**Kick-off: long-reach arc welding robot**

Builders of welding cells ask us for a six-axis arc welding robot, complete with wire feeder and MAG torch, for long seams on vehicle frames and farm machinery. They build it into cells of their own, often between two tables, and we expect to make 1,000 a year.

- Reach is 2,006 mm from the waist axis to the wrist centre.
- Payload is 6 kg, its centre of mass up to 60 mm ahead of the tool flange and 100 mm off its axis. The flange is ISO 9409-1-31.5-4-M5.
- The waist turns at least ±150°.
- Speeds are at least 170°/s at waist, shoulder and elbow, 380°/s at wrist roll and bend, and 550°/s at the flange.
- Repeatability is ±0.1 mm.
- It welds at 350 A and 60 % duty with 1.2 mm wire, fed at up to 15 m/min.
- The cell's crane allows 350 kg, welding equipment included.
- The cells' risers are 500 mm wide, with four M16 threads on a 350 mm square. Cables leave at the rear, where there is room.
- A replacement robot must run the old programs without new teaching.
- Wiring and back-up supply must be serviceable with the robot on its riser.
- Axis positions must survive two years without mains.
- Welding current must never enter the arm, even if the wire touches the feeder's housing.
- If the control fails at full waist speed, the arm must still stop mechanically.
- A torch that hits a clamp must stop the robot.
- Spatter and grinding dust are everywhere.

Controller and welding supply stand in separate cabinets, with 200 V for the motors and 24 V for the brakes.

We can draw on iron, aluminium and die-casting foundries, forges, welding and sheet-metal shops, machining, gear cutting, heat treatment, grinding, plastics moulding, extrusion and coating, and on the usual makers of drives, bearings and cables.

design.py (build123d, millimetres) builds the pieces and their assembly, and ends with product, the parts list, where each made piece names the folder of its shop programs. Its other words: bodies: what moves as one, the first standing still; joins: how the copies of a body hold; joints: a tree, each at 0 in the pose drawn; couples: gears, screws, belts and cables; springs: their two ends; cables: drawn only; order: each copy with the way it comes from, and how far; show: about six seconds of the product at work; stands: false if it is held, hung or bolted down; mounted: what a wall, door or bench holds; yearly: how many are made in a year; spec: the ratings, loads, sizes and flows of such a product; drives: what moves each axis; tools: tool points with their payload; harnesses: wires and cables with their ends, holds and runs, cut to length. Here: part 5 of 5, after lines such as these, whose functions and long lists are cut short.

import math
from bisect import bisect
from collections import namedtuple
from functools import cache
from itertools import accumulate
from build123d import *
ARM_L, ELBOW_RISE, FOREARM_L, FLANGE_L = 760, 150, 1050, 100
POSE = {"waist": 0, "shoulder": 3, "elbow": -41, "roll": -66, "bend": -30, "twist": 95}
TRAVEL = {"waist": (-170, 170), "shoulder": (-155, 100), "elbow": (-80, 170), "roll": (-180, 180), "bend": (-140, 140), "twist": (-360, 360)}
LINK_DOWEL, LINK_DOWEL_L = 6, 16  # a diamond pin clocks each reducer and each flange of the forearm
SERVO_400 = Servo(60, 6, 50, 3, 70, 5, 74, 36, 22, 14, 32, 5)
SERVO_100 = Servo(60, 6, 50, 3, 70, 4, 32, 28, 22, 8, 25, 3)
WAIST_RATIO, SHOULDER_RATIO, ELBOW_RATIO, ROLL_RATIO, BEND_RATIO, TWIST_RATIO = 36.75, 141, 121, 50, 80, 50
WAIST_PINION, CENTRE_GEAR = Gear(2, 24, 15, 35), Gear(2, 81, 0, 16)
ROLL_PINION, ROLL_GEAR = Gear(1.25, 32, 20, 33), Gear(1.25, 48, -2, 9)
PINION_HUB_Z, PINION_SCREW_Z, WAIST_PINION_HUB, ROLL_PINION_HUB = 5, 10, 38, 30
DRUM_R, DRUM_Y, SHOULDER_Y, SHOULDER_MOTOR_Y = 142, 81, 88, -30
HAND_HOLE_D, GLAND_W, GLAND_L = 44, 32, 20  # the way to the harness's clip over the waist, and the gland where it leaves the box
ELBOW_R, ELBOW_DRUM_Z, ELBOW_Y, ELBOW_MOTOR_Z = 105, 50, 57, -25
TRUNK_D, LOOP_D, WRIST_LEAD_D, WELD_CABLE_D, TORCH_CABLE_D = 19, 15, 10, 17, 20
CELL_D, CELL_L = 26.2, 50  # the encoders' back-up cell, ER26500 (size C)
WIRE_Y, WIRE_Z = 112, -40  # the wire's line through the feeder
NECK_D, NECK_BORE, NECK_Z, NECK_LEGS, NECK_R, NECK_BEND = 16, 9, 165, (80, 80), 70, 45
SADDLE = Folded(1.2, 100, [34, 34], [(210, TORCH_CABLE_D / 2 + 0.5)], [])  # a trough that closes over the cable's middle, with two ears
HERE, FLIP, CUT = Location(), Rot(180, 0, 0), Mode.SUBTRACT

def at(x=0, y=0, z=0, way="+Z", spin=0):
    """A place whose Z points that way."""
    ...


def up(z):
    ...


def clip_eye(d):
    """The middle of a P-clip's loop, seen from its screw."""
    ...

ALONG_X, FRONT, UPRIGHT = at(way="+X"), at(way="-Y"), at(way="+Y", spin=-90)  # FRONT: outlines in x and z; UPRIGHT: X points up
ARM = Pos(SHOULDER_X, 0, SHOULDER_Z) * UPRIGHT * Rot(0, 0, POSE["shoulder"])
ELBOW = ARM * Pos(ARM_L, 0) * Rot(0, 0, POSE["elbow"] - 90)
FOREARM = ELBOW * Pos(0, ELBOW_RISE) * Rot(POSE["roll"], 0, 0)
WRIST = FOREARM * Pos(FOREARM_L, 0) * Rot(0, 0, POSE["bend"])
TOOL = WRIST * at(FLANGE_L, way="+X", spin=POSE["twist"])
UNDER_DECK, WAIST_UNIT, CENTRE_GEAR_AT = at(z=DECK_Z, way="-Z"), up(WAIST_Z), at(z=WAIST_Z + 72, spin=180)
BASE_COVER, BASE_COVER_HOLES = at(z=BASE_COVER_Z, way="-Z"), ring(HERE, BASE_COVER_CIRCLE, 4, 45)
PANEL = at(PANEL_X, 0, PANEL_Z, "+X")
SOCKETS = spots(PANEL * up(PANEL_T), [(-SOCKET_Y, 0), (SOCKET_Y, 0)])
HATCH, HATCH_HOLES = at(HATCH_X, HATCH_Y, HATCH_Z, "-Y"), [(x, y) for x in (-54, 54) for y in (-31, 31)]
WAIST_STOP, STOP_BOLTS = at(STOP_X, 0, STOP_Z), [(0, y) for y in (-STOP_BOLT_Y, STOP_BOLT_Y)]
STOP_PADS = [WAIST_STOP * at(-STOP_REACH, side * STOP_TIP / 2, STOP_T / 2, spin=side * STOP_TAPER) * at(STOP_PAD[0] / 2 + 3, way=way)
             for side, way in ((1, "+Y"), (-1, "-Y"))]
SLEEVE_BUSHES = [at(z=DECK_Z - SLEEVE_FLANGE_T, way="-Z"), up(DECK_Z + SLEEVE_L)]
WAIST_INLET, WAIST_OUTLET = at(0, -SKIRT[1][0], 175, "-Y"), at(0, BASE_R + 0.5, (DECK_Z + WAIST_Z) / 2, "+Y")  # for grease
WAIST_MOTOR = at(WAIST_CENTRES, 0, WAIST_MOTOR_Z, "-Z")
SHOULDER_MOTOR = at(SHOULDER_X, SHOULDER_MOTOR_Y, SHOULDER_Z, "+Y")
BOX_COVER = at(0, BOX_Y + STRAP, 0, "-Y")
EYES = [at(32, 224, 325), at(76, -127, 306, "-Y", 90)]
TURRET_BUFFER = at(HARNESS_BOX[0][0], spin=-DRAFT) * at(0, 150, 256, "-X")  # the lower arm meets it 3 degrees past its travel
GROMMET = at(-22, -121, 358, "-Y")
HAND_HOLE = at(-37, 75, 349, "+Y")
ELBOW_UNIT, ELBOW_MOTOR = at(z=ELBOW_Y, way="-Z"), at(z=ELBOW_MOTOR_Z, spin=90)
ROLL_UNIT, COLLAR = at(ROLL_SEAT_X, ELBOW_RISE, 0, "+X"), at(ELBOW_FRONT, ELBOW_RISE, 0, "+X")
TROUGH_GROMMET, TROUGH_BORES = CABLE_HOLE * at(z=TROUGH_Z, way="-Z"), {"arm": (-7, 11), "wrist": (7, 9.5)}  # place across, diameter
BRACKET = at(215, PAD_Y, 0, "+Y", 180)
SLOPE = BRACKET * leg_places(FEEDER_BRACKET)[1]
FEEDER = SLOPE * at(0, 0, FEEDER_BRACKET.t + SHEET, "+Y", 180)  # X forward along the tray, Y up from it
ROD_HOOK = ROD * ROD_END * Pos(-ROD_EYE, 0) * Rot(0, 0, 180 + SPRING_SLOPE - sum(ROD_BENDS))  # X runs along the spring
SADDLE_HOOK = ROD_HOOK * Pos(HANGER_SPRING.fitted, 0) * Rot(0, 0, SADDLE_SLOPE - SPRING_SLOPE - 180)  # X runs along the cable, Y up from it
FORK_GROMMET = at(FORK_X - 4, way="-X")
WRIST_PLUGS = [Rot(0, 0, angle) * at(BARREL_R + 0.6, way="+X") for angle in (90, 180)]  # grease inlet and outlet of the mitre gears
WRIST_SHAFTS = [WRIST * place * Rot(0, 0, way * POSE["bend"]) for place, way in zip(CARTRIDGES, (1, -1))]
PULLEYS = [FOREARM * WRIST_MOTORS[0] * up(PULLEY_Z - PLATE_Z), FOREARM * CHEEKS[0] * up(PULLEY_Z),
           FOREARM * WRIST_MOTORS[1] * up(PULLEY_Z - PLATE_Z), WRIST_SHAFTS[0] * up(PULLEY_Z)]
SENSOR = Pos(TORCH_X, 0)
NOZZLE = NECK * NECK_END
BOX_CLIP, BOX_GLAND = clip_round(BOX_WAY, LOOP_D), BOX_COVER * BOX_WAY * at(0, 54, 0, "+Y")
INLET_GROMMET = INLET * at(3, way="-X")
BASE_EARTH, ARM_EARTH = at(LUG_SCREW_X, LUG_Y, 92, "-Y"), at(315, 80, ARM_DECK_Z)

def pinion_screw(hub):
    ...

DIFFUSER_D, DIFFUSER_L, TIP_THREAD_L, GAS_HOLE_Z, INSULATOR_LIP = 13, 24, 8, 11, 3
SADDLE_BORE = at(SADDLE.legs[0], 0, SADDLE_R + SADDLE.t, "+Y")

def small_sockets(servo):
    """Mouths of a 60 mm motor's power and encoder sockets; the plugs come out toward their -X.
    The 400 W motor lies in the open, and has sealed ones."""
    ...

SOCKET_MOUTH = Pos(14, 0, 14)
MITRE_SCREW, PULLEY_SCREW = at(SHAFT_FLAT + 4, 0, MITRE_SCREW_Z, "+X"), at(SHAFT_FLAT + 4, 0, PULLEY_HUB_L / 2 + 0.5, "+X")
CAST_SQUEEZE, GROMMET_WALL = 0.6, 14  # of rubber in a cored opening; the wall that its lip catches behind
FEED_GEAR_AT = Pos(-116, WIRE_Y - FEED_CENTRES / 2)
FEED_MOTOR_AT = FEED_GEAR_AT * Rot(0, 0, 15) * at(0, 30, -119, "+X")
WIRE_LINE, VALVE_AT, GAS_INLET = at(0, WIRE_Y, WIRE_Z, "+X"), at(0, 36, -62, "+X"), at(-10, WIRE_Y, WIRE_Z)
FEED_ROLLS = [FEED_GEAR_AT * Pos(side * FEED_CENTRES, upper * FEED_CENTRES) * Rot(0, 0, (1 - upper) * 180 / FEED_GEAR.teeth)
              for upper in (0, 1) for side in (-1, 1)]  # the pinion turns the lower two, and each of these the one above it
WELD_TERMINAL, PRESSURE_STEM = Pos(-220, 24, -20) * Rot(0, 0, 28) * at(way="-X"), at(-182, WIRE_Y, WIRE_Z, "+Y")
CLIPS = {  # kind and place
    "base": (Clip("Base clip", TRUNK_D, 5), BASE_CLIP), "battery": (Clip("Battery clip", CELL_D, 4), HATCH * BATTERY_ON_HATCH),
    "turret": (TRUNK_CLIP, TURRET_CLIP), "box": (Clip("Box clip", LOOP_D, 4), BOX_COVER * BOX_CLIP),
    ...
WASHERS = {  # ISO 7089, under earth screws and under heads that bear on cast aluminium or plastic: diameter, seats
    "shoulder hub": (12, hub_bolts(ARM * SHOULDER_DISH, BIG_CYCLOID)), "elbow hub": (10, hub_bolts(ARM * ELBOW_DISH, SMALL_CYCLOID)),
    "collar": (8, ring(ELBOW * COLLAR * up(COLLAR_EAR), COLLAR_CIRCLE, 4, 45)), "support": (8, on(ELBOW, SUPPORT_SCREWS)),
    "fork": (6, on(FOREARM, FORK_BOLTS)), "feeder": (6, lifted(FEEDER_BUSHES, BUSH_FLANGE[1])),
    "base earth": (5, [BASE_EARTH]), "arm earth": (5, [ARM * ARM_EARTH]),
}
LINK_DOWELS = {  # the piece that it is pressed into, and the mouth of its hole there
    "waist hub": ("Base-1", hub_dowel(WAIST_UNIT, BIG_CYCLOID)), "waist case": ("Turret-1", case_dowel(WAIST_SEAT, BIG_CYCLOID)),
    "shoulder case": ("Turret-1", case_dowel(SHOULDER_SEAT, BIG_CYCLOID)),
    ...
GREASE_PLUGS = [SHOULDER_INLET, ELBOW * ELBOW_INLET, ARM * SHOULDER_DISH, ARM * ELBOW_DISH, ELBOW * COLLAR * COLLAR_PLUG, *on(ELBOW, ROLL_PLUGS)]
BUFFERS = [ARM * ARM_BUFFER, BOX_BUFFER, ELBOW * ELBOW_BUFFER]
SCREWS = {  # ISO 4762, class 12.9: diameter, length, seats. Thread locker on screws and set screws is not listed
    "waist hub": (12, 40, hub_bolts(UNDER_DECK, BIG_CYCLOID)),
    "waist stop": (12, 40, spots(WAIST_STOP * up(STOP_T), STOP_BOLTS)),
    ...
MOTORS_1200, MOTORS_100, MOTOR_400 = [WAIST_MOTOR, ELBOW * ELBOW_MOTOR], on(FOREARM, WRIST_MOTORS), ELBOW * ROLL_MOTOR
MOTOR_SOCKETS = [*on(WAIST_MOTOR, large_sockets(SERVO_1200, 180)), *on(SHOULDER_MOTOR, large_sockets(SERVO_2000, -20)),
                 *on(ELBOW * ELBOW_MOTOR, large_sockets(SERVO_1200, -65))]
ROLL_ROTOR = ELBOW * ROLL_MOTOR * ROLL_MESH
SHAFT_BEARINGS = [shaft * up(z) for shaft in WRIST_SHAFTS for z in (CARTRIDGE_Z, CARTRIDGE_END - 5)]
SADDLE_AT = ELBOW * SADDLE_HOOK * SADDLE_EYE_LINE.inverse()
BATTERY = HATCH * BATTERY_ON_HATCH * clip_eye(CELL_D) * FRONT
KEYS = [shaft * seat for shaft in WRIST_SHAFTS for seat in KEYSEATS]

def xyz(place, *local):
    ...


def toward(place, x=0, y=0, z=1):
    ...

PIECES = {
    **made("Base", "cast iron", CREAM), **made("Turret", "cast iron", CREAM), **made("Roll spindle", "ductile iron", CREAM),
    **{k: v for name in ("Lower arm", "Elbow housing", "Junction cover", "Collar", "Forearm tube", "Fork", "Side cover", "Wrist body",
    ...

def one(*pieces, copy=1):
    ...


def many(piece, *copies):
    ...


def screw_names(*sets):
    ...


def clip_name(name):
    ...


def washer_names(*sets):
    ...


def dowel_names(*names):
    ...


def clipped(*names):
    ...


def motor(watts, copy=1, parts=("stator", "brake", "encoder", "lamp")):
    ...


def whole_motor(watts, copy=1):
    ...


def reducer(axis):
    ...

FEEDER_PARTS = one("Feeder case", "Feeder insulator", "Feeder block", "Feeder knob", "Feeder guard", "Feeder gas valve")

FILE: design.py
FEED_MOTOR_PARTS, FEED_SHAFT_PARTS = one("Feeder gearbox", "Feeder motor"), one("Feeder shaft", "Feeder pinion")
ROLLS = many("Drive roll", 1, 2) + many("Pressure roll", 1, 2)
SENSOR_PARTS = one("Shock sensor", "Sensor core", "Sensor boot", "Sensor chuck")
BODIES = {
    "base": ["Base-1"],
    "turret": one("Turret", "Waist reducer case", "Sleeve seal", "Clip bracket", "Hood cover", "Box cover", "Grommet", "Long buffer",
                  "Input seal", "Shoulder reducer case", "Hand hole plug", "Box gland") + motor(1200) + motor(2000) + many("Motor socket", 1, 2, 3, 4)
    + many("Lifting eye", 1, 2) + ["Grease plug-1", "Waist grease plug-1", "Buffer-2"] + clipped("turret", "box")
    + dowel_names("waist case", "shoulder case")
    + screw_names("waist case", "waist motor", "clip bracket", "shoulder case", "shoulder motor", "hood cover", "box cover"),
    "lower arm": one("Lower arm", "Arm cover", "Shoulder reducer hub", "Elbow reducer hub") + ["Buffer-1"] + many("Grease plug", 3, 4)
    + washer_names("shoulder hub", "elbow hub", "arm earth") + dowel_names("shoulder hub", "elbow hub")
    + clipped("arm low", "arm high") + screw_names("shoulder hub", "elbow hub", "arm cover", "arm earth"),
    "elbow housing": one("Elbow housing", "Elbow reducer case", "Junction cover", "Roll reducer case", "Liner seal", "Collar",
                         "Spindle bearing outer ring", "Spindle seal", "Feeder bracket", "Feeder support", "Feeder tray", "Cable hook",
                         "Torch cable boot", "Hanger foot", "Hanger rod", "Rod pin", "Feeder insulation", "Trough grommet", "Inlet grommet",
                         "Blanking plug")
    + FEEDER_PARTS + FEED_MOTOR_PARTS + motor(1200, 2) + motor(400) + many("Motor socket", 5, 6)
    + many("Set screw M5", 3, 4) + ["Input seal-2", "Buffer-3"] + many("Grease plug", 2, 5, 6, 7) + many("Insulating bush", 1, 2, 3, 4)
    + clipped("junction", "trough", "floor", "hook front", "hook rear") + washer_names("collar", "feeder", "support") + dowel_names("elbow case")
    + screw_names("elbow case", "elbow motor", "roll unit", "roll motor", "collar", "junction cover", "support", "support top", "feeder bracket",
                  "hanger foot", "tray", "hook", "feeder", "feed motor", "feed motor flange"),
    "hanger": one("Hanger spring", "Hanger saddle"),
    "feed": FEED_SHAFT_PARTS, **{f"feed roll {k}": [roll] for k, roll in enumerate(ROLLS, 1)},
    "forearm": one("Forearm tube", "Fork", "Roll reducer hub", "Roll spindle", "Roll liner", "Spindle bearing inner ring", "Bend belt",
                   "Twist belt", "Bend reducer case", "Trunnion cap", "Trunnion bearing outer ring", "Circlip")
    + many("Side cover", 1, 2) + many("Motor plate", 1, 2) + motor(100) + motor(100, 2) + ["Grommet-2"]
    + washer_names("fork") + dowel_names("tube", "fork")
    + screw_names("spindle", "tube", "fork", "bend unit", "trunnion cap", "bend motor", "twist motor", "bend plate", "twist plate",
                  "bend cover", "twist cover"),
    "wrist": one("Wrist body", "Bend reducer hub", "Trunnion bearing inner ring", "Twist reducer case", "Nose ring") + many("Bearing cartridge", 1, 2)
    + many("Shaft bearing outer ring", 1, 2, 3, 4) + many("Wrist grease plug", 1, 2) + many("Wrist seal", 1, 2)
    + screw_names("bend output", "cross cartridge", "twist cartridge", "nose ring"),
    "tool": one("Tool flange", "Twist reducer hub", "Torch adapter", "Torch bracket", "Torch coupling", "Torch neck", "Neck sheath", "Neck jacket",
                "Neck collar", "Neck dowel", "Neck O-ring", "Nozzle holder", "Diffuser seat", "Gas diffuser", "Contact tip", "Nozzle insulator",
                "Gas nozzle")
    + SENSOR_PARTS + many("Dowel", 1, 2, 3) + screw_names("tool flange", "adapter", "torch bracket", "sensor", "chuck"),
    "waist input": one("Waist reducer input", "Centre gear") + screw_names("centre gear"),
    "waist rotor": one("Motor 1200 rotor", "Waist pinion", "Set screw M5"),
    "shoulder rotor": one("Motor 2000 rotor", "Shoulder reducer input") + screw_names("shoulder input"),
    "elbow rotor": ["Motor 1200 rotor-2", "Elbow reducer input-1"] + screw_names("elbow input"),
    "roll input": one("Roll reducer input", "Roll gear") + screw_names("roll gear"),
    "roll rotor": one("Motor 400 rotor", "Roll pinion") + ["Set screw M5-2"],
    "bend input": ["Bend reducer input-1", "Pulley-2", "Set screw M3-2"],
    "bend rotor": one("Motor 100 rotor", "Pulley", "Set screw M3"),
    "twist input": one("Mitre shaft", "Mitre gear", "Shim", copy=2) + many("Shaft bearing inner ring", 3, 4) + many("Key", 3, 4)
    + ["Twist reducer input-1", "End washer-1", "Set screw M3-6"] + screw_names("wave generator"),
    "cross shaft": one("Mitre shaft", "Mitre gear", "Shim") + many("Shaft bearing inner ring", 1, 2) + many("Key", 1, 2)
    + many("Set screw M3", 4, 5) + ["Pulley-4"],
    "twist rotor": ["Motor 100 rotor-2", "Pulley-3", "Set screw M3-3"],
}


def hinge(name, carrier, place, moves=None):
    joint = {"name": name, "type": "hinge", "on": carrier, "moves": moves or name, "at": xyz(place), "axis": toward(place)}
    return joint | ({"range": [end - POSE[name] for end in TRAVEL[name]]} if name in TRAVEL else {})


JOINTS = [
    hinge("waist", "base", WAIST_UNIT * up(33), "turret"),
    hinge("shoulder", "turret", ARM * up(SHOULDER_Y - 33), "lower arm"),
    hinge("elbow", "lower arm", ELBOW * up(ELBOW_Y - 28), "elbow housing"),
    hinge("roll", "elbow housing", ELBOW * ROLL_UNIT, "forearm"),
    hinge("bend", "forearm", WRIST, "wrist"),
    hinge("twist", "wrist", TOOL * up(-18), "tool"),
    hinge("waist input", "turret", CENTRE_GEAR_AT), hinge("waist rotor", "turret", WAIST_MOTOR * FLIP),
    hinge("shoulder rotor", "turret", SHOULDER_MOTOR), hinge("elbow rotor", "elbow housing", ELBOW * ELBOW_MOTOR),
    hinge("roll input", "elbow housing", ELBOW * ROLL_UNIT), hinge("roll rotor", "elbow housing", ROLL_ROTOR),
    hinge("bend input", "forearm", PULLEYS[1]), hinge("bend rotor", "forearm", MOTORS_100[0]),
    hinge("twist input", "wrist", SHAFT_BEARINGS[2]), hinge("cross shaft", "wrist", SHAFT_BEARINGS[0]),
    hinge("twist rotor", "forearm", MOTORS_100[1]),
    hinge("feed", "elbow housing", ELBOW * FEEDER * FEED_GEAR_AT * up(-100)),
    *(hinge(f"feed roll {k}", "elbow housing", ELBOW * FEEDER * roll * up(WIRE_Z)) for k, roll in enumerate(FEED_ROLLS, 1)),
    hinge("hanger", "elbow housing", ELBOW * ROD_HOOK) | {"slack": True},
]


def through_reducer(follower, axis, ratio):
    return {"follows": follower, "drive": axis, "ratio": ratio, "between": reducer(axis.title())[:0:-1], "unit": True}


COUPLES = [
    through_reducer("waist input", "waist", -WAIST_RATIO), through_reducer("shoulder rotor", "shoulder", SHOULDER_RATIO),
    through_reducer("elbow rotor", "elbow", -ELBOW_RATIO), through_reducer("roll input", "roll", -ROLL_RATIO),
    through_reducer("bend input", "bend", -BEND_RATIO), through_reducer("twist input", "twist", -TWIST_RATIO),
    {"follows": "waist rotor", "drive": "waist input", "ratio": -CENTRE_GEAR.teeth / WAIST_PINION.teeth,
     "between": ["Waist pinion-1", "Centre gear-1"]},
    {"follows": "roll rotor", "drive": "roll input", "ratio": -ROLL_GEAR.teeth / ROLL_PINION.teeth, "between": ["Roll pinion-1", "Roll gear-1"]},
    {"follows": "bend rotor", "drive": "bend input", "between": ["Pulley-1", "Pulley-2"], "belt": "Bend belt-1"},
    {"follows": "cross shaft", "drive": "twist input", "ratio": -1, "between": ["Mitre gear-1", "Mitre gear-2"]},
    {"follows": "twist rotor", "drive": "cross shaft", "between": ["Pulley-3", "Pulley-4"], "belt": "Twist belt-1"},
    *({"follows": f"feed roll {k}", "drive": "feed", "ratio": -1, "between": [f"Drive roll-{k}", "Feeder pinion-1"]} for k in (1, 2)),
    *({"follows": f"feed roll {k + 2}", "drive": f"feed roll {k}", "ratio": -1, "between": one("Pressure roll", "Drive roll", copy=k)}
      for k in (1, 2)),
]

# Motor torque x ratio x efficiency (0.8 cycloidal, 0.7 strain wave with its belt, 0.95 mitre gears), or the reducer's rating if that is less
DRIVES = [{"joint": joint, "by": motor(watts, copy, ("stator", "rotor")), "rated": rated, "peak": peak, "speed": speed, "brake": True, **more}
          for joint, watts, copy, rated, peak, speed, more in (
              ("waist", 1200, 1, 565, 1540, 195, {}), ("shoulder", 2000, 1, 1070, 2690, 200, {}), ("elbow", 1200, 2, 412, 1030, 200, {}),
              ("roll", 400, 1, 39, 98, 420, {}), ("bend", 100, 1, 17.9, 43, 420, {}), ("twist", 100, 2, 10.6, 32, 620, {"with": "bend"}))]

# Liquid gasket seals the grease rooms at flanges, pilots and through screws; it holds nothing and is not listed
JOINS = [[a, b, "press"] for a, b in (
    ("Sleeve seal-1", "Turret-1"), ("Input seal-1", "Turret-1"), ("Input seal-2", "Elbow housing-1"), ("Liner seal-1", "Elbow housing-1"),
    ("Grommet-1", "Turret-1"), ("Grommet-2", "Fork-1"), ("Trough grommet-1", "Elbow housing-1"), ("Blanking plug-1", "Elbow housing-1"),
    ("Hand hole plug-1", "Turret-1"), ("Sleeve bush-1", "Cable sleeve-1"), ("Sleeve bush-2", "Cable sleeve-1"), ("Roll liner-1", "Roll spindle-1"),
    ("Wrist seal-1", "Bearing cartridge-1"), ("Wrist seal-2", "Bearing cartridge-2"),
    ("Spindle seal-1", "Collar-1"), ("Spindle bearing inner ring-1", "Roll spindle-1"),
    ("Trunnion bearing inner ring-1", "Bearing cartridge-1"), ("Dowel-1", "Tool flange-1"), ("Dowel-2", "Torch adapter-1"),
    ("Dowel-3", "Torch adapter-1"), ("Neck dowel-1", "Neck collar-1"), ("Rod pin-1", "Hanger foot-1"),
    *((*dowel_names(name), piece) for name, (piece, _) in LINK_DOWELS.items()),
    *((f"Shaft bearing inner ring-{k}", f"Mitre shaft-{(k + 1) // 2}") for k in (1, 2, 3, 4)),
)] + [["Battery-1", "Battery clip-1", "clamp"], ["Sensor chuck-1", "Neck jacket-1", "clamp"],
      ["Box gland-1", "Turret-1", "clamp"],  # the box's cover squeezes it
      *([pad, "Waist stop-1", "glue"] for pad in many("Stop pad", 1, 2)),
      *([piece, "Neck jacket-1", "solder"] for piece in one("Neck collar", "Nozzle holder")),
      ["Diffuser seat-1", "Torch neck-1", "solder"]]  # with silver solder

WORK_CYCLE = [
    ((-4, -3, 3, -25, -8, 53), 0.6, False),  # to the start of a straight seam, 800 long
    ((9, -1, 0, -27, -14, 54), 0.6, True), ((21, -3, 0, -31, -19, 54), 0.6, True), ((31, -8, 3, -36, -21, 52), 0.6, True),
    ((50, 20, 12, 30, -25, 20), 0.7, False),  # lift off
    ((-122, -28, 42, 66, -35, -40), 1.6, False),  # over to the second table for a tack
    ((0, 0, 0, 0, 0, 0), 1.4, False),
]
FEED_SPEED = 500  # degrees a second while the arc burns: 8 m of wire a minute
WIRE_FED = accumulate(FEED_SPEED * seconds * welding for _, seconds, welding in WORK_CYCLE)


# ================================================================ order of assembly
def put(names, place=None, travel=0):
    """A step; the pieces come from along the place's Z, or from the other side if the travel is negative."""
    step = {"put": [names] if isinstance(names, str) else names}
    return step | ({"from": toward(place, 0, 0, travel), "travel": abs(travel)} if place else {})


def fasten(name):
    _, length, places = SCREWS[name]
    return put(screw_names(name), places[0], length + 2)


def fit_clip(name, travel=40):
    return [put(clip_name(name), CLIPS[name][1], travel), fasten(f"{name} clip")]


def fasten_on_washers(name):
    return [put(washer_names(name), WASHERS[name][1][0], 10), fasten(name)]


def fit_dowel(name):
    return put(dowel_names(name), LINK_DOWELS[name][1], LINK_DOWEL_L)


def fit_plug(k):
    return put(f"Grease plug-{k}", GREASE_PLUGS[k - 1], 15)


def group(name, *steps):
    return {"group": name, "steps": list(steps)}


def fit_sockets(*copies):
    return put(many("Motor socket", *copies), MOTOR_SOCKETS[copies[0] - 1], 10)


def rings(bearing, copy=1):
    return one(f"{bearing} bearing outer ring", f"{bearing} bearing inner ring", copy=copy)


def cartridge_group(name, k, *first):
    """The shaft passes the seal from its dry side, with a fitting sleeve over flat and keyseat."""
    shaft = WRIST_SHAFTS[k - 1]
    return group(name, put(f"Bearing cartridge-{k}"), put(f"Wrist seal-{k}", shaft, -15), *first,
                 group(f"{name} with its bearing", put(f"Mitre shaft-{k}"), put(rings("Shaft", 2 * k), shaft, -45)),
                 put(f"@{name} with its bearing", shaft, 50), put(rings("Shaft", 2 * k - 1), shaft, -22),
                 put(f"Shim-{k}", shaft, -20), put(many("Key", 2 * k - 1, 2 * k), KEYS[2 * k - 1], 8),
                 put(f"Mitre gear-{k}", shaft, -20), put(f"Set screw M3-{k + 4}", shaft * MITRE_SCREW, 8))


def fit_pulley(k):
    return [put(f"Pulley-{k}", PULLEYS[k - 1], 20), put(f"Set screw M3-{k}", PULLEYS[k - 1] * PULLEY_SCREW, 55)]


def fit_wrist_motor(axis, k):
    place = MOTORS_100[k - 1]
    belt = {"put": [f"{axis.title()} belt-1"], "in_place": "wound"}  # endless, and slipped over the pulleys while the plate is slack
    return [group(f"{axis} drive", put(whole_motor(100, k)), put(f"Motor plate-{k}", place, 30), fasten(f"{axis} motor"), *fit_pulley(2 * k - 1)),
            put(f"@{axis} drive", place, 110), belt, fasten(f"{axis} plate")]


ROLL_AXIS, ON_TRAY = ELBOW * ROLL_UNIT, ELBOW * SLOPE
ORDER = [
    put("Base-1"), fit_dowel("waist hub"), put("Waist grease plug-2", WAIST_OUTLET, 20),
    group("stop", put("Waist stop-1"), *(put(f"Stop pad-{k}", pad, 10) for k, pad in enumerate(STOP_PADS, 1))),
    put("@stop", WAIST_STOP, 20), fasten("waist stop"),
    group("waist gear", put(reducer("Waist")), put("Centre gear-1", HERE, 20), fasten("centre gear")),
    group("turret", put("Turret-1"), put("Sleeve seal-1", HERE, -70), fit_dowel("waist case"), put("@waist gear", HERE, -70), fasten("waist case")),
    group("sleeve", put("Cable sleeve-1"), put("O-ring-1", HERE, 130),
          *(put(f"Sleeve bush-{k}", bush, 15) for k, bush in enumerate(SLEEVE_BUSHES, 1))),
    # These are the last steps from below, on an open stand
    put("@turret", HERE, 110), fasten("waist hub"), put("@sleeve", HERE, -190), fasten("sleeve"),
    put("Base cover-1", BASE_COVER, 20), fasten("base cover"),
    {"put": ["Clip bracket-1"], "path": [[0, 20, -35], [135, 0, 0], [0, 0, 180]]}, fasten("clip bracket"),
    fit_plug(1), put("Waist grease plug-1", WAIST_INLET, 20), put("Grommet-1", GROMMET, 20),
    group("waist drive", put(whole_motor(1200)), fit_sockets(1, 2), put("Waist pinion-1", WAIST_MOTOR, 40),
          put("Set screw M5-1", WAIST_MOTOR * pinion_screw(WAIST_PINION_HUB), 12)),
    put("@waist drive", HERE, 220), fasten("waist motor"),
    put("Input seal-1", SHOULDER_MOTOR, -30), fit_dowel("shoulder case"), put(reducer("Shoulder"), ARM, 120), fasten("shoulder case"),
    put(whole_motor(2000), SHOULDER_MOTOR, -140), fasten("shoulder motor"), fit_sockets(3, 4), fasten("shoulder input"),
    group("lower arm", put("Lower arm-1"), fit_dowel("shoulder hub"), fit_dowel("elbow hub"), put("Buffer-1", BUFFERS[0], 15)),
    put("@lower arm", ARM, 60), *fasten_on_washers("shoulder hub"),
    put("Long buffer-1", TURRET_BUFFER, 15), put("Buffer-2", BUFFERS[1], 15), put("Lifting eye-1", EYES[0], 25), put("Lifting eye-2", EYES[1], 25),
    group("roll gear", put(reducer("Roll")), put("Roll gear-1", ROLL_AXIS, -15), fasten("roll gear")),
    group("roll drive", put(whole_motor(400)), put("Roll pinion-1", ROLL_AXIS, 35),
          put("Set screw M5-2", ROLL_ROTOR * pinion_screw(ROLL_PINION_HUB), 12)),
    # The tube is screwed to the spindle from behind, before the collar covers the heads; a long key reaches the spindle's screws through the tube.
    # The bearing is pressed on by its inner ring, through the collar; the collar is tightened last, where the bearing has centred it
    group("collar", put("Collar-1"), put("Spindle seal-1", ROLL_AXIS, 15), fit_plug(5)),
    group("spindle", put("Roll spindle-1"), put("Roll liner-1", ROLL_AXIS, 150), fit_dowel("tube"), put("Forearm tube-1", ROLL_AXIS, 20),
          fasten("tube"), put("@collar", ROLL_AXIS, -85), put(rings("Spindle"), ROLL_AXIS, -70), put("Circlip-1", ROLL_AXIS, -60)),
    group("elbow", put("Elbow housing-1"), fit_plug(2), fit_plug(6), fit_plug(7), put("Buffer-3", BUFFERS[2], 15),
          put("Blanking plug-1", ELBOW, 12),
          put("Input seal-2", ELBOW, -90), fit_dowel("elbow case"), put(reducer("Elbow"), ELBOW, 190), fasten("elbow case"),
          put(whole_motor(1200, 2), ELBOW, -110), fasten("elbow motor"), fit_sockets(5, 6), fasten("elbow input"),
          put("Liner seal-1", ROLL_AXIS, 95), put("@roll gear", ROLL_AXIS, 90), fasten("roll unit"), put("@roll drive", ROLL_AXIS, -150),
          fasten("roll motor"),
          put("@spindle", ROLL_AXIS, 170), fasten("spindle"), *fasten_on_washers("collar")),
    put("@elbow", ELBOW, -140), *fasten_on_washers("elbow hub"), put(many("Grease plug", 3, 4), ARM, 15),
    fit_dowel("fork"),
    cartridge_group("cross shaft", 1, put(rings("Trunnion"), WRIST, -15)), cartridge_group("twist shaft", 2),
    group("wrist", put("Fork-1"), put("Grommet-2", ROLL_AXIS, -20), put("Wrist body-1", ROLL_AXIS, 110),
          *(put(f"Wrist grease plug-{k}", WRIST * plug, 6) for k, plug in enumerate(WRIST_PLUGS, 1)),
          put(reducer("Bend"), WRIST, 40), fasten("bend unit"), fasten("bend output"),
          put("@twist shaft", TOOL, 65), fasten("twist cartridge"), put("@cross shaft", WRIST, -55), fasten("cross cartridge"),
          put("Trunnion cap-1", WRIST, -35), fasten("trunnion cap"),
          put("Twist reducer input-1", TOOL, 20), put("End washer-1", TOOL, 12), fasten("wave generator"), put(reducer("Twist")[:2], TOOL, 20),
          put("Nose ring-1", TOOL, 30), fasten("nose ring"),
          put("Tool flange-1", TOOL, 10), fasten("tool flange"), *fit_pulley(2), *fit_pulley(4), *fit_wrist_motor("bend", 1),
          *fit_wrist_motor("twist", 2)),
    put("@wrist", ROLL_AXIS, 20),
    *(put(name, seat, travel) for washer, screw, seat in zip(washer_names("fork"), screw_names("fork"), WASHERS["fork"][1])
      for name, travel in ((washer, 10), (screw, 32))),
    # The arm's harness is drawn in here. Each clip is opened, laid round it and screwed down; the slit grommets go on from the side
    group("panel", put("Connector plate-1"), put(one("Power socket", "Signal socket"), PANEL, 20), fasten("panel sockets")),
    put("@panel", PANEL, 40), fasten("panel"),
    {"put": [clip_name("base")], "path": [[0, -15, 0], [25, 0, 35], [0, -130, 0]]}, fasten("base clip"), *fasten_on_washers("base earth"),
    group("battery", put(clip_name("battery")), put("Battery-1", BATTERY, 35)),
    group("hatch", put("Service hatch-1"), put(many("Board spacer", 1, 2, 3, 4), HATCH, -10), put("Battery board-1", HATCH, -20), fasten("board"),
          put("@battery", HATCH, -40), fasten("battery clip")),
    put("@hatch", HATCH, 40), fasten("hatch"),
    *fit_clip("turret", 100), put("Hand hole plug-1", HAND_HOLE, 15),
    group("box lid", put("Box cover-1"), *fit_clip("box")),
    put("Box gland-1", BOX_COVER, -50), put("@box lid", BOX_COVER, -50), fasten("box cover"),
    *fit_clip("arm low"), *fit_clip("arm high"), *fasten_on_washers("arm earth"),
    *fit_clip("junction"), put("Inlet grommet-1", ELBOW, 30), put("Trough grommet-1", ELBOW, -15), *fit_clip("trough"), *fit_clip("floor"),
    put("Hood cover-1", HERE, 20), fasten("hood cover"), put("Arm cover-1", ARM, 20), fasten("arm cover"),
    put("Junction cover-1", ELBOW, 30), fasten("junction cover"),
    put("Side cover-1", FOREARM, 25), fasten("bend cover"), put("Side cover-2", FOREARM, -25), fasten("twist cover"),
    group("feed motor", put(FEED_MOTOR_PARTS + FEED_SHAFT_PARTS), fasten("feed motor flange")),
    group("feeder mount", put("Feeder bracket-1"), put("Cable hook-1", ON_TRAY, -20), fasten("hook"), *fit_clip("hook front"), *fit_clip("hook rear"),
          put("Feeder tray-1", ON_TRAY, 30), fasten("tray"), put("Feeder support-1", ON_TRAY, -20), fasten("support top"),
          put("Feeder insulation-1", ON_TRAY, 20),
          put(many("Insulating bush", 1, 2, 3, 4), ON_TRAY, -15), put(FEEDER_PARTS + ROLLS, ON_TRAY, 20), *fasten_on_washers("feeder"),
          put("@feed motor", ELBOW, -45), fasten("feed motor")),
    put("@feeder mount", ELBOW * BRACKET, 80), fasten("feeder bracket"), *fasten_on_washers("support"),
    put("Hanger foot-1", ELBOW * BRACKET, 20), fasten("hanger foot"),
    put("Hanger rod-1", ROLL_AXIS, 45), put("Rod pin-1", ELBOW * BRACKET, 25), put(many("Set screw M5", 3, 4), ELBOW * BRACKET, 12),
    # The saddle is pushed onto the torch cable from below; the spring is hooked through its two ears and through the rod's eye
    put("Hanger saddle-1", HERE, -30), {"put": ["Hanger spring-1"], "in_place": "threaded"},
    put("Dowel-1", TOOL, 10), put("Torch adapter-1", TOOL, 15), fasten("adapter"), put(many("Dowel", 2, 3), TOOL, 10),
    put("Torch bracket-1", TOOL, 15), fasten("torch bracket"), put(SENSOR_PARTS, TOOL * ALONG_X, 20), fasten("sensor"),
    put("Neck O-ring-1", TOOL, 80),
    # The neck's tubes are slid into each other while they are straight, and then bent as one
    group("jacket", put("Neck jacket-1"), put("Neck collar-1", TOOL, -80), put("Nozzle holder-1", TOOL * NOZZLE, 25)),
    group("conductor", put("Torch neck-1"), put("Diffuser seat-1", TOOL * NOZZLE, 12)),
    group("neck", put("@jacket"), put("Neck dowel-1", TOOL, -10), {"put": ["Neck sheath-1"], "along": "Neck jacket-1"},
          {"put": ["@conductor"], "along": "Neck sheath-1"}),
    put("@neck", TOOL, 100), fasten("chuck"),
    *(put(f"{piece}-1", TOOL * NOZZLE, travel) for piece, travel in (("Nozzle insulator", 10), ("Gas diffuser", 15), ("Contact tip", 12),
                                                                     ("Gas nozzle", 85))),
    put("Torch coupling-1", TOOL, -20), put("Torch cable boot-1", ELBOW * FEEDER * WIRE_LINE, 25),
]


# ================================================================ wiring
# The fuses, the drives, the brake relays and the stop circuit stand in the controller's cabinet; its two cables end at the base.
#   Rail             Source                      Load
#   3 x 200 V, PE    six drives, power socket    waist 7 A, shoulder 11 A, elbow 7 A, roll 2.8 A, bend and twist 0.9 A; three times that for seconds
#   24 V brakes      brake relays, power socket  0.8 A on each 130 mm motor, 0.3 A on each 60 mm motor
#   5 V and data     drives, signal socket       0.15 A on each encoder; the data run in a thin pair whose screen has a pin at each end
#   3.6 V back-up    cell and battery board      50 uA on each encoder
#   350 A at 60 %    welding supply              welding lead, feeder's live block, torch cable, neck, contact tip; the work is the return
#   42 V and 24 V    welding supply              feed motor 2 A, gas valve 0.3 A, and the shock sensor's contact in the stop circuit
MOTOR_WIRES = {"waist": ("AWG16", 7, 0.8), "shoulder": ("AWG14", 11, 0.8), "elbow": ("AWG16", 7, 0.8),
               "roll": ("AWG22", 2.8, 0.3), "bend": ("AWG22", 0.9, 0.3), "twist": ("AWG22", 0.9, 0.3)}  # size, amps of motor and brake
ON_FEEDER, TORCH = ELBOW * FEEDER, TOOL * SENSOR


def end(copy, by, place, **more):
    return {"on": copy, "by": by, "at": xyz(place), "out": toward(place), **more}


def earth_end(name, place, way):
    (screw,) = screw_names(f"{name} earth")
    return end(screw, "ring M5", place * at(way=way), row=toward(place), after=screw)


def held(name):
    kind, place = CLIPS[name]
    return {"by": clip_name(name), "at": xyz(place * clip_eye(kind.d)), "along": toward(place, 0, 1, 0)}


def clipped_on(name):
    """A clip that is closed on the harness once that is laid."""
    return held(name) | {"after": screw_names(f"{name} clip")[0]}


def breakout(frame, point, along):
    return {"at": xyz(frame, *point), "along": toward(frame, *along)}


def sealed_by(copy, place, point):
    """A slit grommet that is put round the harness once that is laid."""
    return {"by": copy, "after": copy, **breakout(place, point, (0, 0, 1))}


def led(frame, *points):
    return [xyz(frame, *p) for p in points]


def covered(cover, *via):
    return {"via": list(via), "cover": cover}


def motor_ends(*axes):
    ends = {}
    large = (("power", "M17 6"), ("encoder", "M17 8"))
    for k, (axis, kind, by) in enumerate((axis, *plug) for axis in ("waist", "shoulder", "elbow") for plug in large):
        ends[axis, kind] = end(f"Motor socket-{k + 1}", by, MOTOR_SOCKETS[k] * SOCKET_MOUTH * ALONG_X, keyed=f"{kind} insert",
                               fitted_in_place=axis == "shoulder")
    sealed, indoor = ("M12 power 6", "M12 8"), ("Micro-Fit 2x3", "Micro-Fit 2x4")
    for axis, place, servo, copies, plugs in (("roll", MOTOR_400, SERVO_400, motor(400), sealed),
                                              ("bend", MOTORS_100[0], SERVO_100, motor(100), indoor),
                                              ("twist", MOTORS_100[1], SERVO_100, motor(100, 2), indoor)):
        for kind, by, mouth, copy in zip(("power", "encoder"), plugs, small_sockets(servo), copies[1:]):
            ends[axis, kind] = end(copy, by, place * mouth * at(way="-X"), row=toward(place), keyed="lead length and marker sleeve")
    return {f"{axis} {kind}": plug for (axis, kind), plug in ends.items() if axis in axes}


def wrist_plugs(side, **more):
    """One side of the two plug pairs in the junction box, at which the wrist's harness parts from the arm's."""
    return {f"wrist {kind}": end("Elbow housing-1", by, ELBOW * at(202, 200, z, side), row=toward(ELBOW), fitted_in_place=True,
                                 **{key: f"{harness}.wrist {kind}" for key, harness in more.items()})
            for kind, by, z in (("power", "Micro-Fit 2x6", 122), ("encoder", "Micro-Fit 2x7", 148))}


def port(axis, kind, on_end):
    """The end that takes an axis's cores, and the number of pins ahead of them there."""
    pins = {"power": 6, "encoder": 7}[kind]
    return {"base": ("signal" if kind == "encoder" else kind, pins * AXES.index(axis)), "motor": (f"{axis} {kind}", 0),
            "junction": (f"wrist {kind}", pins * (axis == "twist"))}[on_end]


def motor_wires(axis, *between):
    size, amps, brake = MOTOR_WIRES[axis]
    thin = size if axis == "roll" else "AWG24"  # the sealed plug takes nothing thinner
    cores = [("U", f"{size} flex red", amps), ("V", f"{size} flex white", amps), ("W", f"{size} flex black", amps),
             ("PE", f"{size} flex green-yellow", 0), ("BRAKE+", f"{thin} flex yellow", brake), ("BRAKE-", f"{thin} flex blue", brake)]
    ports = [port(axis, "power", place) for place in between]
    return [[net if net == "PE" else f"{axis} {net}", *(f"{name}.{ahead + pin}" for name, ahead in ports), wire, load]
            for pin, (net, wire, load) in enumerate(cores, 1)]


def encoder_wires(axis, *between):
    cores = {1: (f"{axis} +5V", "red", 0.15), 2: (f"{axis} 0V", "black", 0.15), 5: ("BAT+", "orange", 0.001), 6: ("BAT-", "grey", 0.001)}
    ports = [port(axis, "encoder", place) for place in between]
    return [[net, *(f"{name}.{ahead + pin}" for name, ahead in ports), f"AWG26 flex {colour}", amps] for pin, (net, colour, amps) in cores.items()]


def encoder_pair(axis, *between):
    cores = {3: (f"{axis} SD+", "green", 0.02), 4: (f"{axis} SD-", "white", 0.02), 7: (f"{axis} SCREEN", "bare", 0)}
    ports = [port(axis, "encoder", place) for place in between]
    return {"kind": "1x2x0.14 screened torsion robot cable", "d": 2.9, "from": ports[0][0], "to": ports[1][0],
            "cores": [[net, *(str(ahead + pin) for _, ahead in ports), colour, amps] for pin, (net, colour, amps) in cores.items()]}


AXES, WRIST_AXES = list(MOTOR_WIRES), ("bend", "twist")
ARM_LEGS = [(axis, "base", "junction" if axis in WRIST_AXES else "motor") for axis in AXES]
# Through the waist the wires lie loose and greased in an open braid, between nylon bushes. The 300 mm along the axis twist each by 570 degrees
# a metre; the screened pairs bear 690, the single wires 1,000 and more. The back-up branch has 100 mm of slack for taking off the hatch
ARM_HARNESS = {
    "name": "Arm", "after": screw_names("fork")[-1],
    "ends": {**{kind: end("Connector plate-1", "heavy-duty 42", place * up(-12) * FLIP, drawn=f"{kind.title()} socket-1",
                          amps=amps, keyed="coding pins")
                for kind, place, amps in zip(("power", "signal"), SOCKETS, (16, 10))},
             "base earth": earth_end("base", BASE_EARTH, "+X"), "arm earth": earth_end("arm", ARM * ARM_EARTH, "-X"),
             "back-up": {"board": "Battery board-1", "ref": "J3"}, **motor_ends("waist", "shoulder", "elbow", "roll"), **wrist_plugs("-Y")},

    "holds": {**{name: clipped_on(name) for name in ("base", "turret", "box", "arm low", "arm high", "junction", "floor")},
              "gland": sealed_by("Box gland-1", BOX_GLAND, (0, 0, -GLAND_L / 2)),
              "inlet": sealed_by("Inlet grommet-1", ELBOW * INLET_GROMMET, (0, 0, -GROMMET_WALL / 2)),
              "outlet": sealed_by("Trough grommet-1", ELBOW * TROUGH_GROMMET, (0, TROUGH_BORES["arm"][0], -3)),
              "grommet": {"by": "Grommet-1", **breakout(GROMMET, (0, 0, -5), (0, 0, 1))},
              "panel branch": breakout(HERE, (258, 0, 49), (1, 0, 0.35)),
              "shoulder branch": breakout(HERE, (-62, -166, 412), (1, 0, -1.5)), "elbow branch": breakout(ELBOW, (70, 234, 2), (-1, -0.3, -0.3)),
              "wrist branch": breakout(ELBOW, (184, 142, 146), (0.3, 1, -0.6)), "motor branch": breakout(ELBOW, (-75, 92, -46), (0.3, 1, 0.4))},
    "runs": [["power", 120, "panel branch"], ["signal", 120, "panel branch"], ["back-up", 200, [275, -30, 100], "panel branch"],
             ["panel branch", 100, "base earth"], ["arm low", 115, "arm earth"], ["panel branch", 25, "base"],
             covered("braid", "base", 570, [150, 0, 22], [45, 0, 20], [2, 0, 62], [0, 0, 180], [0, 0, 290], "turret"),
             covered("braid", "turret", 275, [-70, -15, 362], [-95, -50, 320], [-50, -79, 264], "waist power"),
             covered("braid", "turret", 255, [-65, -20, 364], [-70, -60, 335], [-20, -79, 292], "waist encoder"),
             covered("sleeve", "turret", 150, [-62, -22, 365], [-35, -70, 360], "grommet", 115, [-25, -160, 364], "shoulder branch"),
             covered("sleeve", "shoulder branch", 100, "shoulder power"), covered("sleeve", "shoulder branch", 63, "shoulder encoder"),
             covered("braid", "turret", 455, [-75, 5, 362], [-108, 26, 322], [-82, 66, 268], [-5, 145, 244], [0, 200, 234], "box"),
             covered("sleeve", "box", 44, "gland", 560, [-140, 258, 385], [-195, 262, 505], "arm low", 299, "arm high", 472,
                     *led(ARM, (ARM_L, 0, 235)), "inlet", 30, "junction"),
             covered("braid", "junction", 48, "wrist branch", 200,
                     *led(ELBOW, (180, 195, 104), (160, 226, 76), (126, 238, 68)), "outlet", 55, "elbow branch"),
             ["wrist branch", 60, "wrist power"], ["wrist branch", 57, "wrist encoder"],
             covered("sleeve", "elbow branch", 65, "roll power"),
             covered("sleeve", "elbow branch", 100, *led(ELBOW, (25, 222, -8)), "roll encoder"),
             covered("braid", "elbow branch", 175, *led(ELBOW, (38, 205, 12), (22, 145, 14)), "floor", 92,
                     *led(ELBOW, (-60, 114, -16)), "motor branch"),
             covered("braid", "motor branch", 95, "elbow power"), covered("braid", "motor branch", 65, "elbow encoder")],
    "wires": [wire for leg in ARM_LEGS for wire in motor_wires(*leg) + encoder_wires(*leg)]
    + [[net, f"back-up.{2 * k + pin}", f"signal.{7 * k + 4 + pin}", f"AWG26 flex {colour}", 0.001]
       for k in range(len(AXES)) for pin, net, colour in ((1, "BAT+", "orange"), (2, "BAT-", "grey"))]
    + [["PE", f"power.{pin}", f"{link} earth.1", "AWG16 flex green-yellow", 0] for pin, link in ((37, "base"), (38, "arm"))],
    "cables": [encoder_pair(*leg) for leg in ARM_LEGS],
}
# Threaded through the fork on the bench and plugged to each motor before that goes in; its tails pass the liner as the wrist is offered up
WRIST_HARNESS = {
    "name": "Wrist", "after": "Grommet-2",
    "ends": {**motor_ends(*WRIST_AXES), **{name: plug | {"after": screw_names("fork")[-1]} for name, plug in wrist_plugs("+Y", mates="Arm").items()}},
    "holds": {"trough": clipped_on("trough"), "outlet": sealed_by("Trough grommet-1", ELBOW * TROUGH_GROMMET, (0, TROUGH_BORES["wrist"][0], -3)),
              "fork": {"by": "Grommet-2", **breakout(FOREARM * FORK_GROMMET, (0, 0, -5), (0, 0, 1))},
              "plug branch": breakout(ELBOW, (172, 243, 104), (-0.5, -0.15, -1))},
    "runs": [["wrist power", 55, "plug branch"], ["wrist encoder", 75, "plug branch"],
             covered("braid", "plug branch", 114, *led(ELBOW, (140, 230, 68)), "outlet", 155,
                     *led(ELBOW, (78, 214, 8), (52, 186, 10), (60, 156, 5)), "trough", 575, *led(FOREARM, (175, 0, 0), (450, 0, 0)), "fork"),
             *(covered("braid", "fork", length, *led(FOREARM, (745, 36.5, z), (830, 36.5, z)), f"bend {kind}")
               for kind, length, z in (("power", 269, 4), ("encoder", 274, -14))),
             *(covered("braid", "fork", length, *led(FOREARM, (745, -35, z)), f"twist {kind}")
               for kind, length, z in (("power", 169, 4), ("encoder", 174, 20)))],
    "wires": [wire for axis in WRIST_AXES for wire in motor_wires(axis, "junction", "motor") + encoder_wires(axis, "junction", "motor")],
    "cables": [encoder_pair(axis, "junction", "motor") for axis in WRIST_AXES],
}
CELL_LEAD = {
    "name": "Cell lead", "after": screw_names("battery clip")[0],
    "ends": {"cell": end("Battery-1", "lead", BATTERY * FLIP * up(CELL_L / 2), row=[1, 0, 0], pitch=2),
             "board": {"board": "Battery board-1", "ref": "J1"}},
    "runs": [covered("twisted", "cell", 70, *led(HATCH, (-12, -30, -28)), "board")],
    "wires": [["CELL_A", "cell.1", "board.1", "AWG26 red", 0.001], ["BAT-", "cell.2", "board.2", "AWG26 black", 0.001]],
}
LEAD_OFF_HOOK = ["elbow housing", [-62, -35, 1481], [0.4, -0.15, -1]]
WELDING_LEAD = {
    "name": "Welding lead",
    "ends": {"feeder": end("Feeder block-1", "mould", ON_FEEDER * WELD_TERMINAL),
             "supply": {"by": "open", "body": LEAD_OFF_HOOK[0], "at": LEAD_OFF_HOOK[1], "out": [-v for v in LEAD_OFF_HOOK[2]]}},
    "holds": {name: held(name) for name in ("hook front", "hook rear")},
    "runs": [["feeder", 74, "hook front", 24, "hook rear", 116, "supply"]],
    "cables": [{"kind": "black hybrid robot cable: welding lead 350 A, gas tube, ten control cores", "d": WELD_CABLE_D, "from": "supply",
                "to": "feeder", "amps": 270}],
}
FEED_MOTOR_LEAD = {
    "name": "Feed motor lead",
    "ends": {"motor": end("Feeder motor-1", "lead", ON_FEEDER * FEED_MOTOR_AT * at(-31, 0, 80, "-X"), row=[0, 1, 0], pitch=2),
             "case": end("Feeder case-1", "Micro-Fit 2x3", ON_FEEDER * at(-50, 62, -86, "-Z"), row=toward(ON_FEEDER, 1, 0, 0))},
    "runs": [covered("sleeve", "motor", 75, "case")],
    "wires": [[net, f"case.{pin}", f"motor.{pin}", wire, amps] for pin, (net, wire, amps) in enumerate((
        ("FEED+", "AWG20 red", 2), ("FEED-", "AWG20 black", 2), ("FEED 5V", "AWG26 brown", 0.05), ("FEED 0V", "AWG26 blue", 0.05),
        ("FEED A", "AWG26 green", 0.01), ("FEED B", "AWG26 white", 0.01)), 1)],
}


def jumper(name, net, amps, length, unit, outlet, host, mouth):
    """A unit's own pair of wires, plugged into its neighbour."""
    return {"name": name, "runs": [covered("sleeve", "unit", length, "plug")],
            "ends": {"unit": end(unit, "lead", outlet, row=toward(outlet, 1, 0, 0), pitch=1.6),
                     "plug": end(host, "Micro-Fit 1x2", mouth, row=toward(mouth, 1, 0, 0))},
            "wires": [[net + sign, f"plug.{pin}", f"unit.{pin}", f"AWG24 {colour}", amps]
                      for pin, sign, colour in ((1, "+", "brown"), (2, "-", "blue"))]}


# The shock sensor's contact reaches the feeder through two cores of the torch cable.
JUMPERS = [jumper("Valve lead", "GAS", 0.3, 68, "Feeder gas valve-1", ON_FEEDER * at(-17, 66, -74, "-Z"), "Feeder case-1",
                  ON_FEEDER * at(-48, 34, -86, "-Z")),
           jumper("Sensor lead", "SHOCK", 0.02, 50, "Shock sensor-1", TORCH * at(24, 0, 62, "+X"), "Torch coupling-1",
                  TORCH * at(12, 0, 25, "+X", 90)),
           jumper("Torch cable lead", "SHOCK", 0.02, 76, "Torch cable boot-1", ON_FEEDER * at(40, WIRE_Y, WIRE_Z - 23, "-Z"),
                  "Feeder case-1", ON_FEEDER * at(-34, WIRE_Y, -76, "+X"))]
GAS_HOSE = {
    "name": "Gas hose",
    "ends": {"valve": end("Feeder gas valve-1", "fitting", ON_FEEDER * VALVE_AT * up(34)),
             "outlet": end("Feeder insulator-1", "fitting", ON_FEEDER * GAS_INLET * up(13))},
    "runs": [["valve", 295, *led(ON_FEEDER, (90, 32, -50), (90, 50, 10), (15, 100, 25)), "outlet"]],
    "cables": [{"kind": "black PU hose 8x5", "d": 8, "from": "valve", "to": "outlet"}],
}
HARNESSES = [ARM_HARNESS, WRIST_HARNESS, CELL_LEAD, WELDING_LEAD, FEED_MOTOR_LEAD, *JUMPERS, GAS_HOSE]


def through(body, place, way=(0, 0, 1)):
    return [body, xyz(place), toward(place, *way)]


# The welding wire runs in a liner: in the conduit from the reel, inside the torch cable, and in the neck.
CONDUIT_JOINT = ["elbow housing", [-88, -48, 1572], [0.5, -0.1, -0.85]]
CABLES = [
    {"d": 18, "finish": "black rubber", "through": [through("elbow housing", ON_FEEDER * WIRE_LINE * up(-222) * FLIP), CONDUIT_JOINT]},
    {"d": 14, "finish": "#1a5fc4 plastic", "through": [CONDUIT_JOINT, ["lower arm", [-4, -120, 1063], [0.09, -0.15, -1]],
                                                       ["turret", [55, -240, 316], [0.04, -0.15, -1]],
                                                       ["turret", [-180, -358, 50], [-1, -0.3, 0]]]},
    {"d": WELD_CABLE_D, "finish": "black rubber", "through": [LEAD_OFF_HOOK, ["lower arm", [-14, -104, 1063], [0.09, -0.15, -1]],
                                                              ["turret", [60, -224, 313], [0.04, -0.15, -1]],
                                                              ["turret", [-180, -340, 50], [-1, -0.3, 0]]]},
    {"d": TORCH_CABLE_D, "finish": "black rubber", "through": [
        through("elbow housing", ON_FEEDER * WIRE_LINE * up(152)),
        *(through("hanger", SADDLE_AT * SADDLE_BORE * up(side * SADDLE.width / 2)) for side in (-1, 1)),
        ["elbow housing", [-1240, -45, 1245], [0, 0.2, -1]], ["tool", [-1110, 35, 925], [-0.05, 0.35, -1]], through("tool", TORCH * up(14))]},
    {"d": 3.5, "finish": "steel", "through": [through("tool", TOOL * place) for place in (
        SENSOR * up(14), SENSOR * up(NECK_Z + NECK_LEGS[0]), NOZZLE * up(-NECK_LEGS[1]), NOZZLE * up(DIFFUSER_L - TIP_THREAD_L))]},
]

product = {
    "name": "Six-axis arc welding robot, 2,006 mm reach",
    "yearly": 1000,
    "pieces": PIECES,
    "bodies": BODIES,
    "joins": JOINS,
    "joints": JOINTS,
    "couples": COUPLES,
    "drives": DRIVES,
    "springs": [{"copy": "Hanger spring-1", "from": ["elbow housing", xyz(ELBOW * ROD_HOOK)], "to": ["hanger", xyz(ELBOW * SADDLE_HOOK)]}],
    "tools": [{"on": "Tool flange-1", "at": xyz(TOOL), "payload_kg": 6}],
    "harnesses": HARNESSES,
    "cables": CABLES,
    "order": ORDER,
    "show": [{"move": dict(zip(POSE, angles), feed=fed), "seconds": seconds, "steady": welding}
             for (angles, seconds, welding), fed in zip(WORK_CYCLE, WIRE_FED)],
    "stands": False,
    "mounted": ["Base-1"],
    "spec": {"grams": 285000,
             "flows": [{"of": "shielding gas", "bar": 0.05, "in": xyz(TORCH, 0, 0, 17), "out": xyz(TOOL * NOZZLE, 5.2, 0, 59), "bore": 2}]},
}
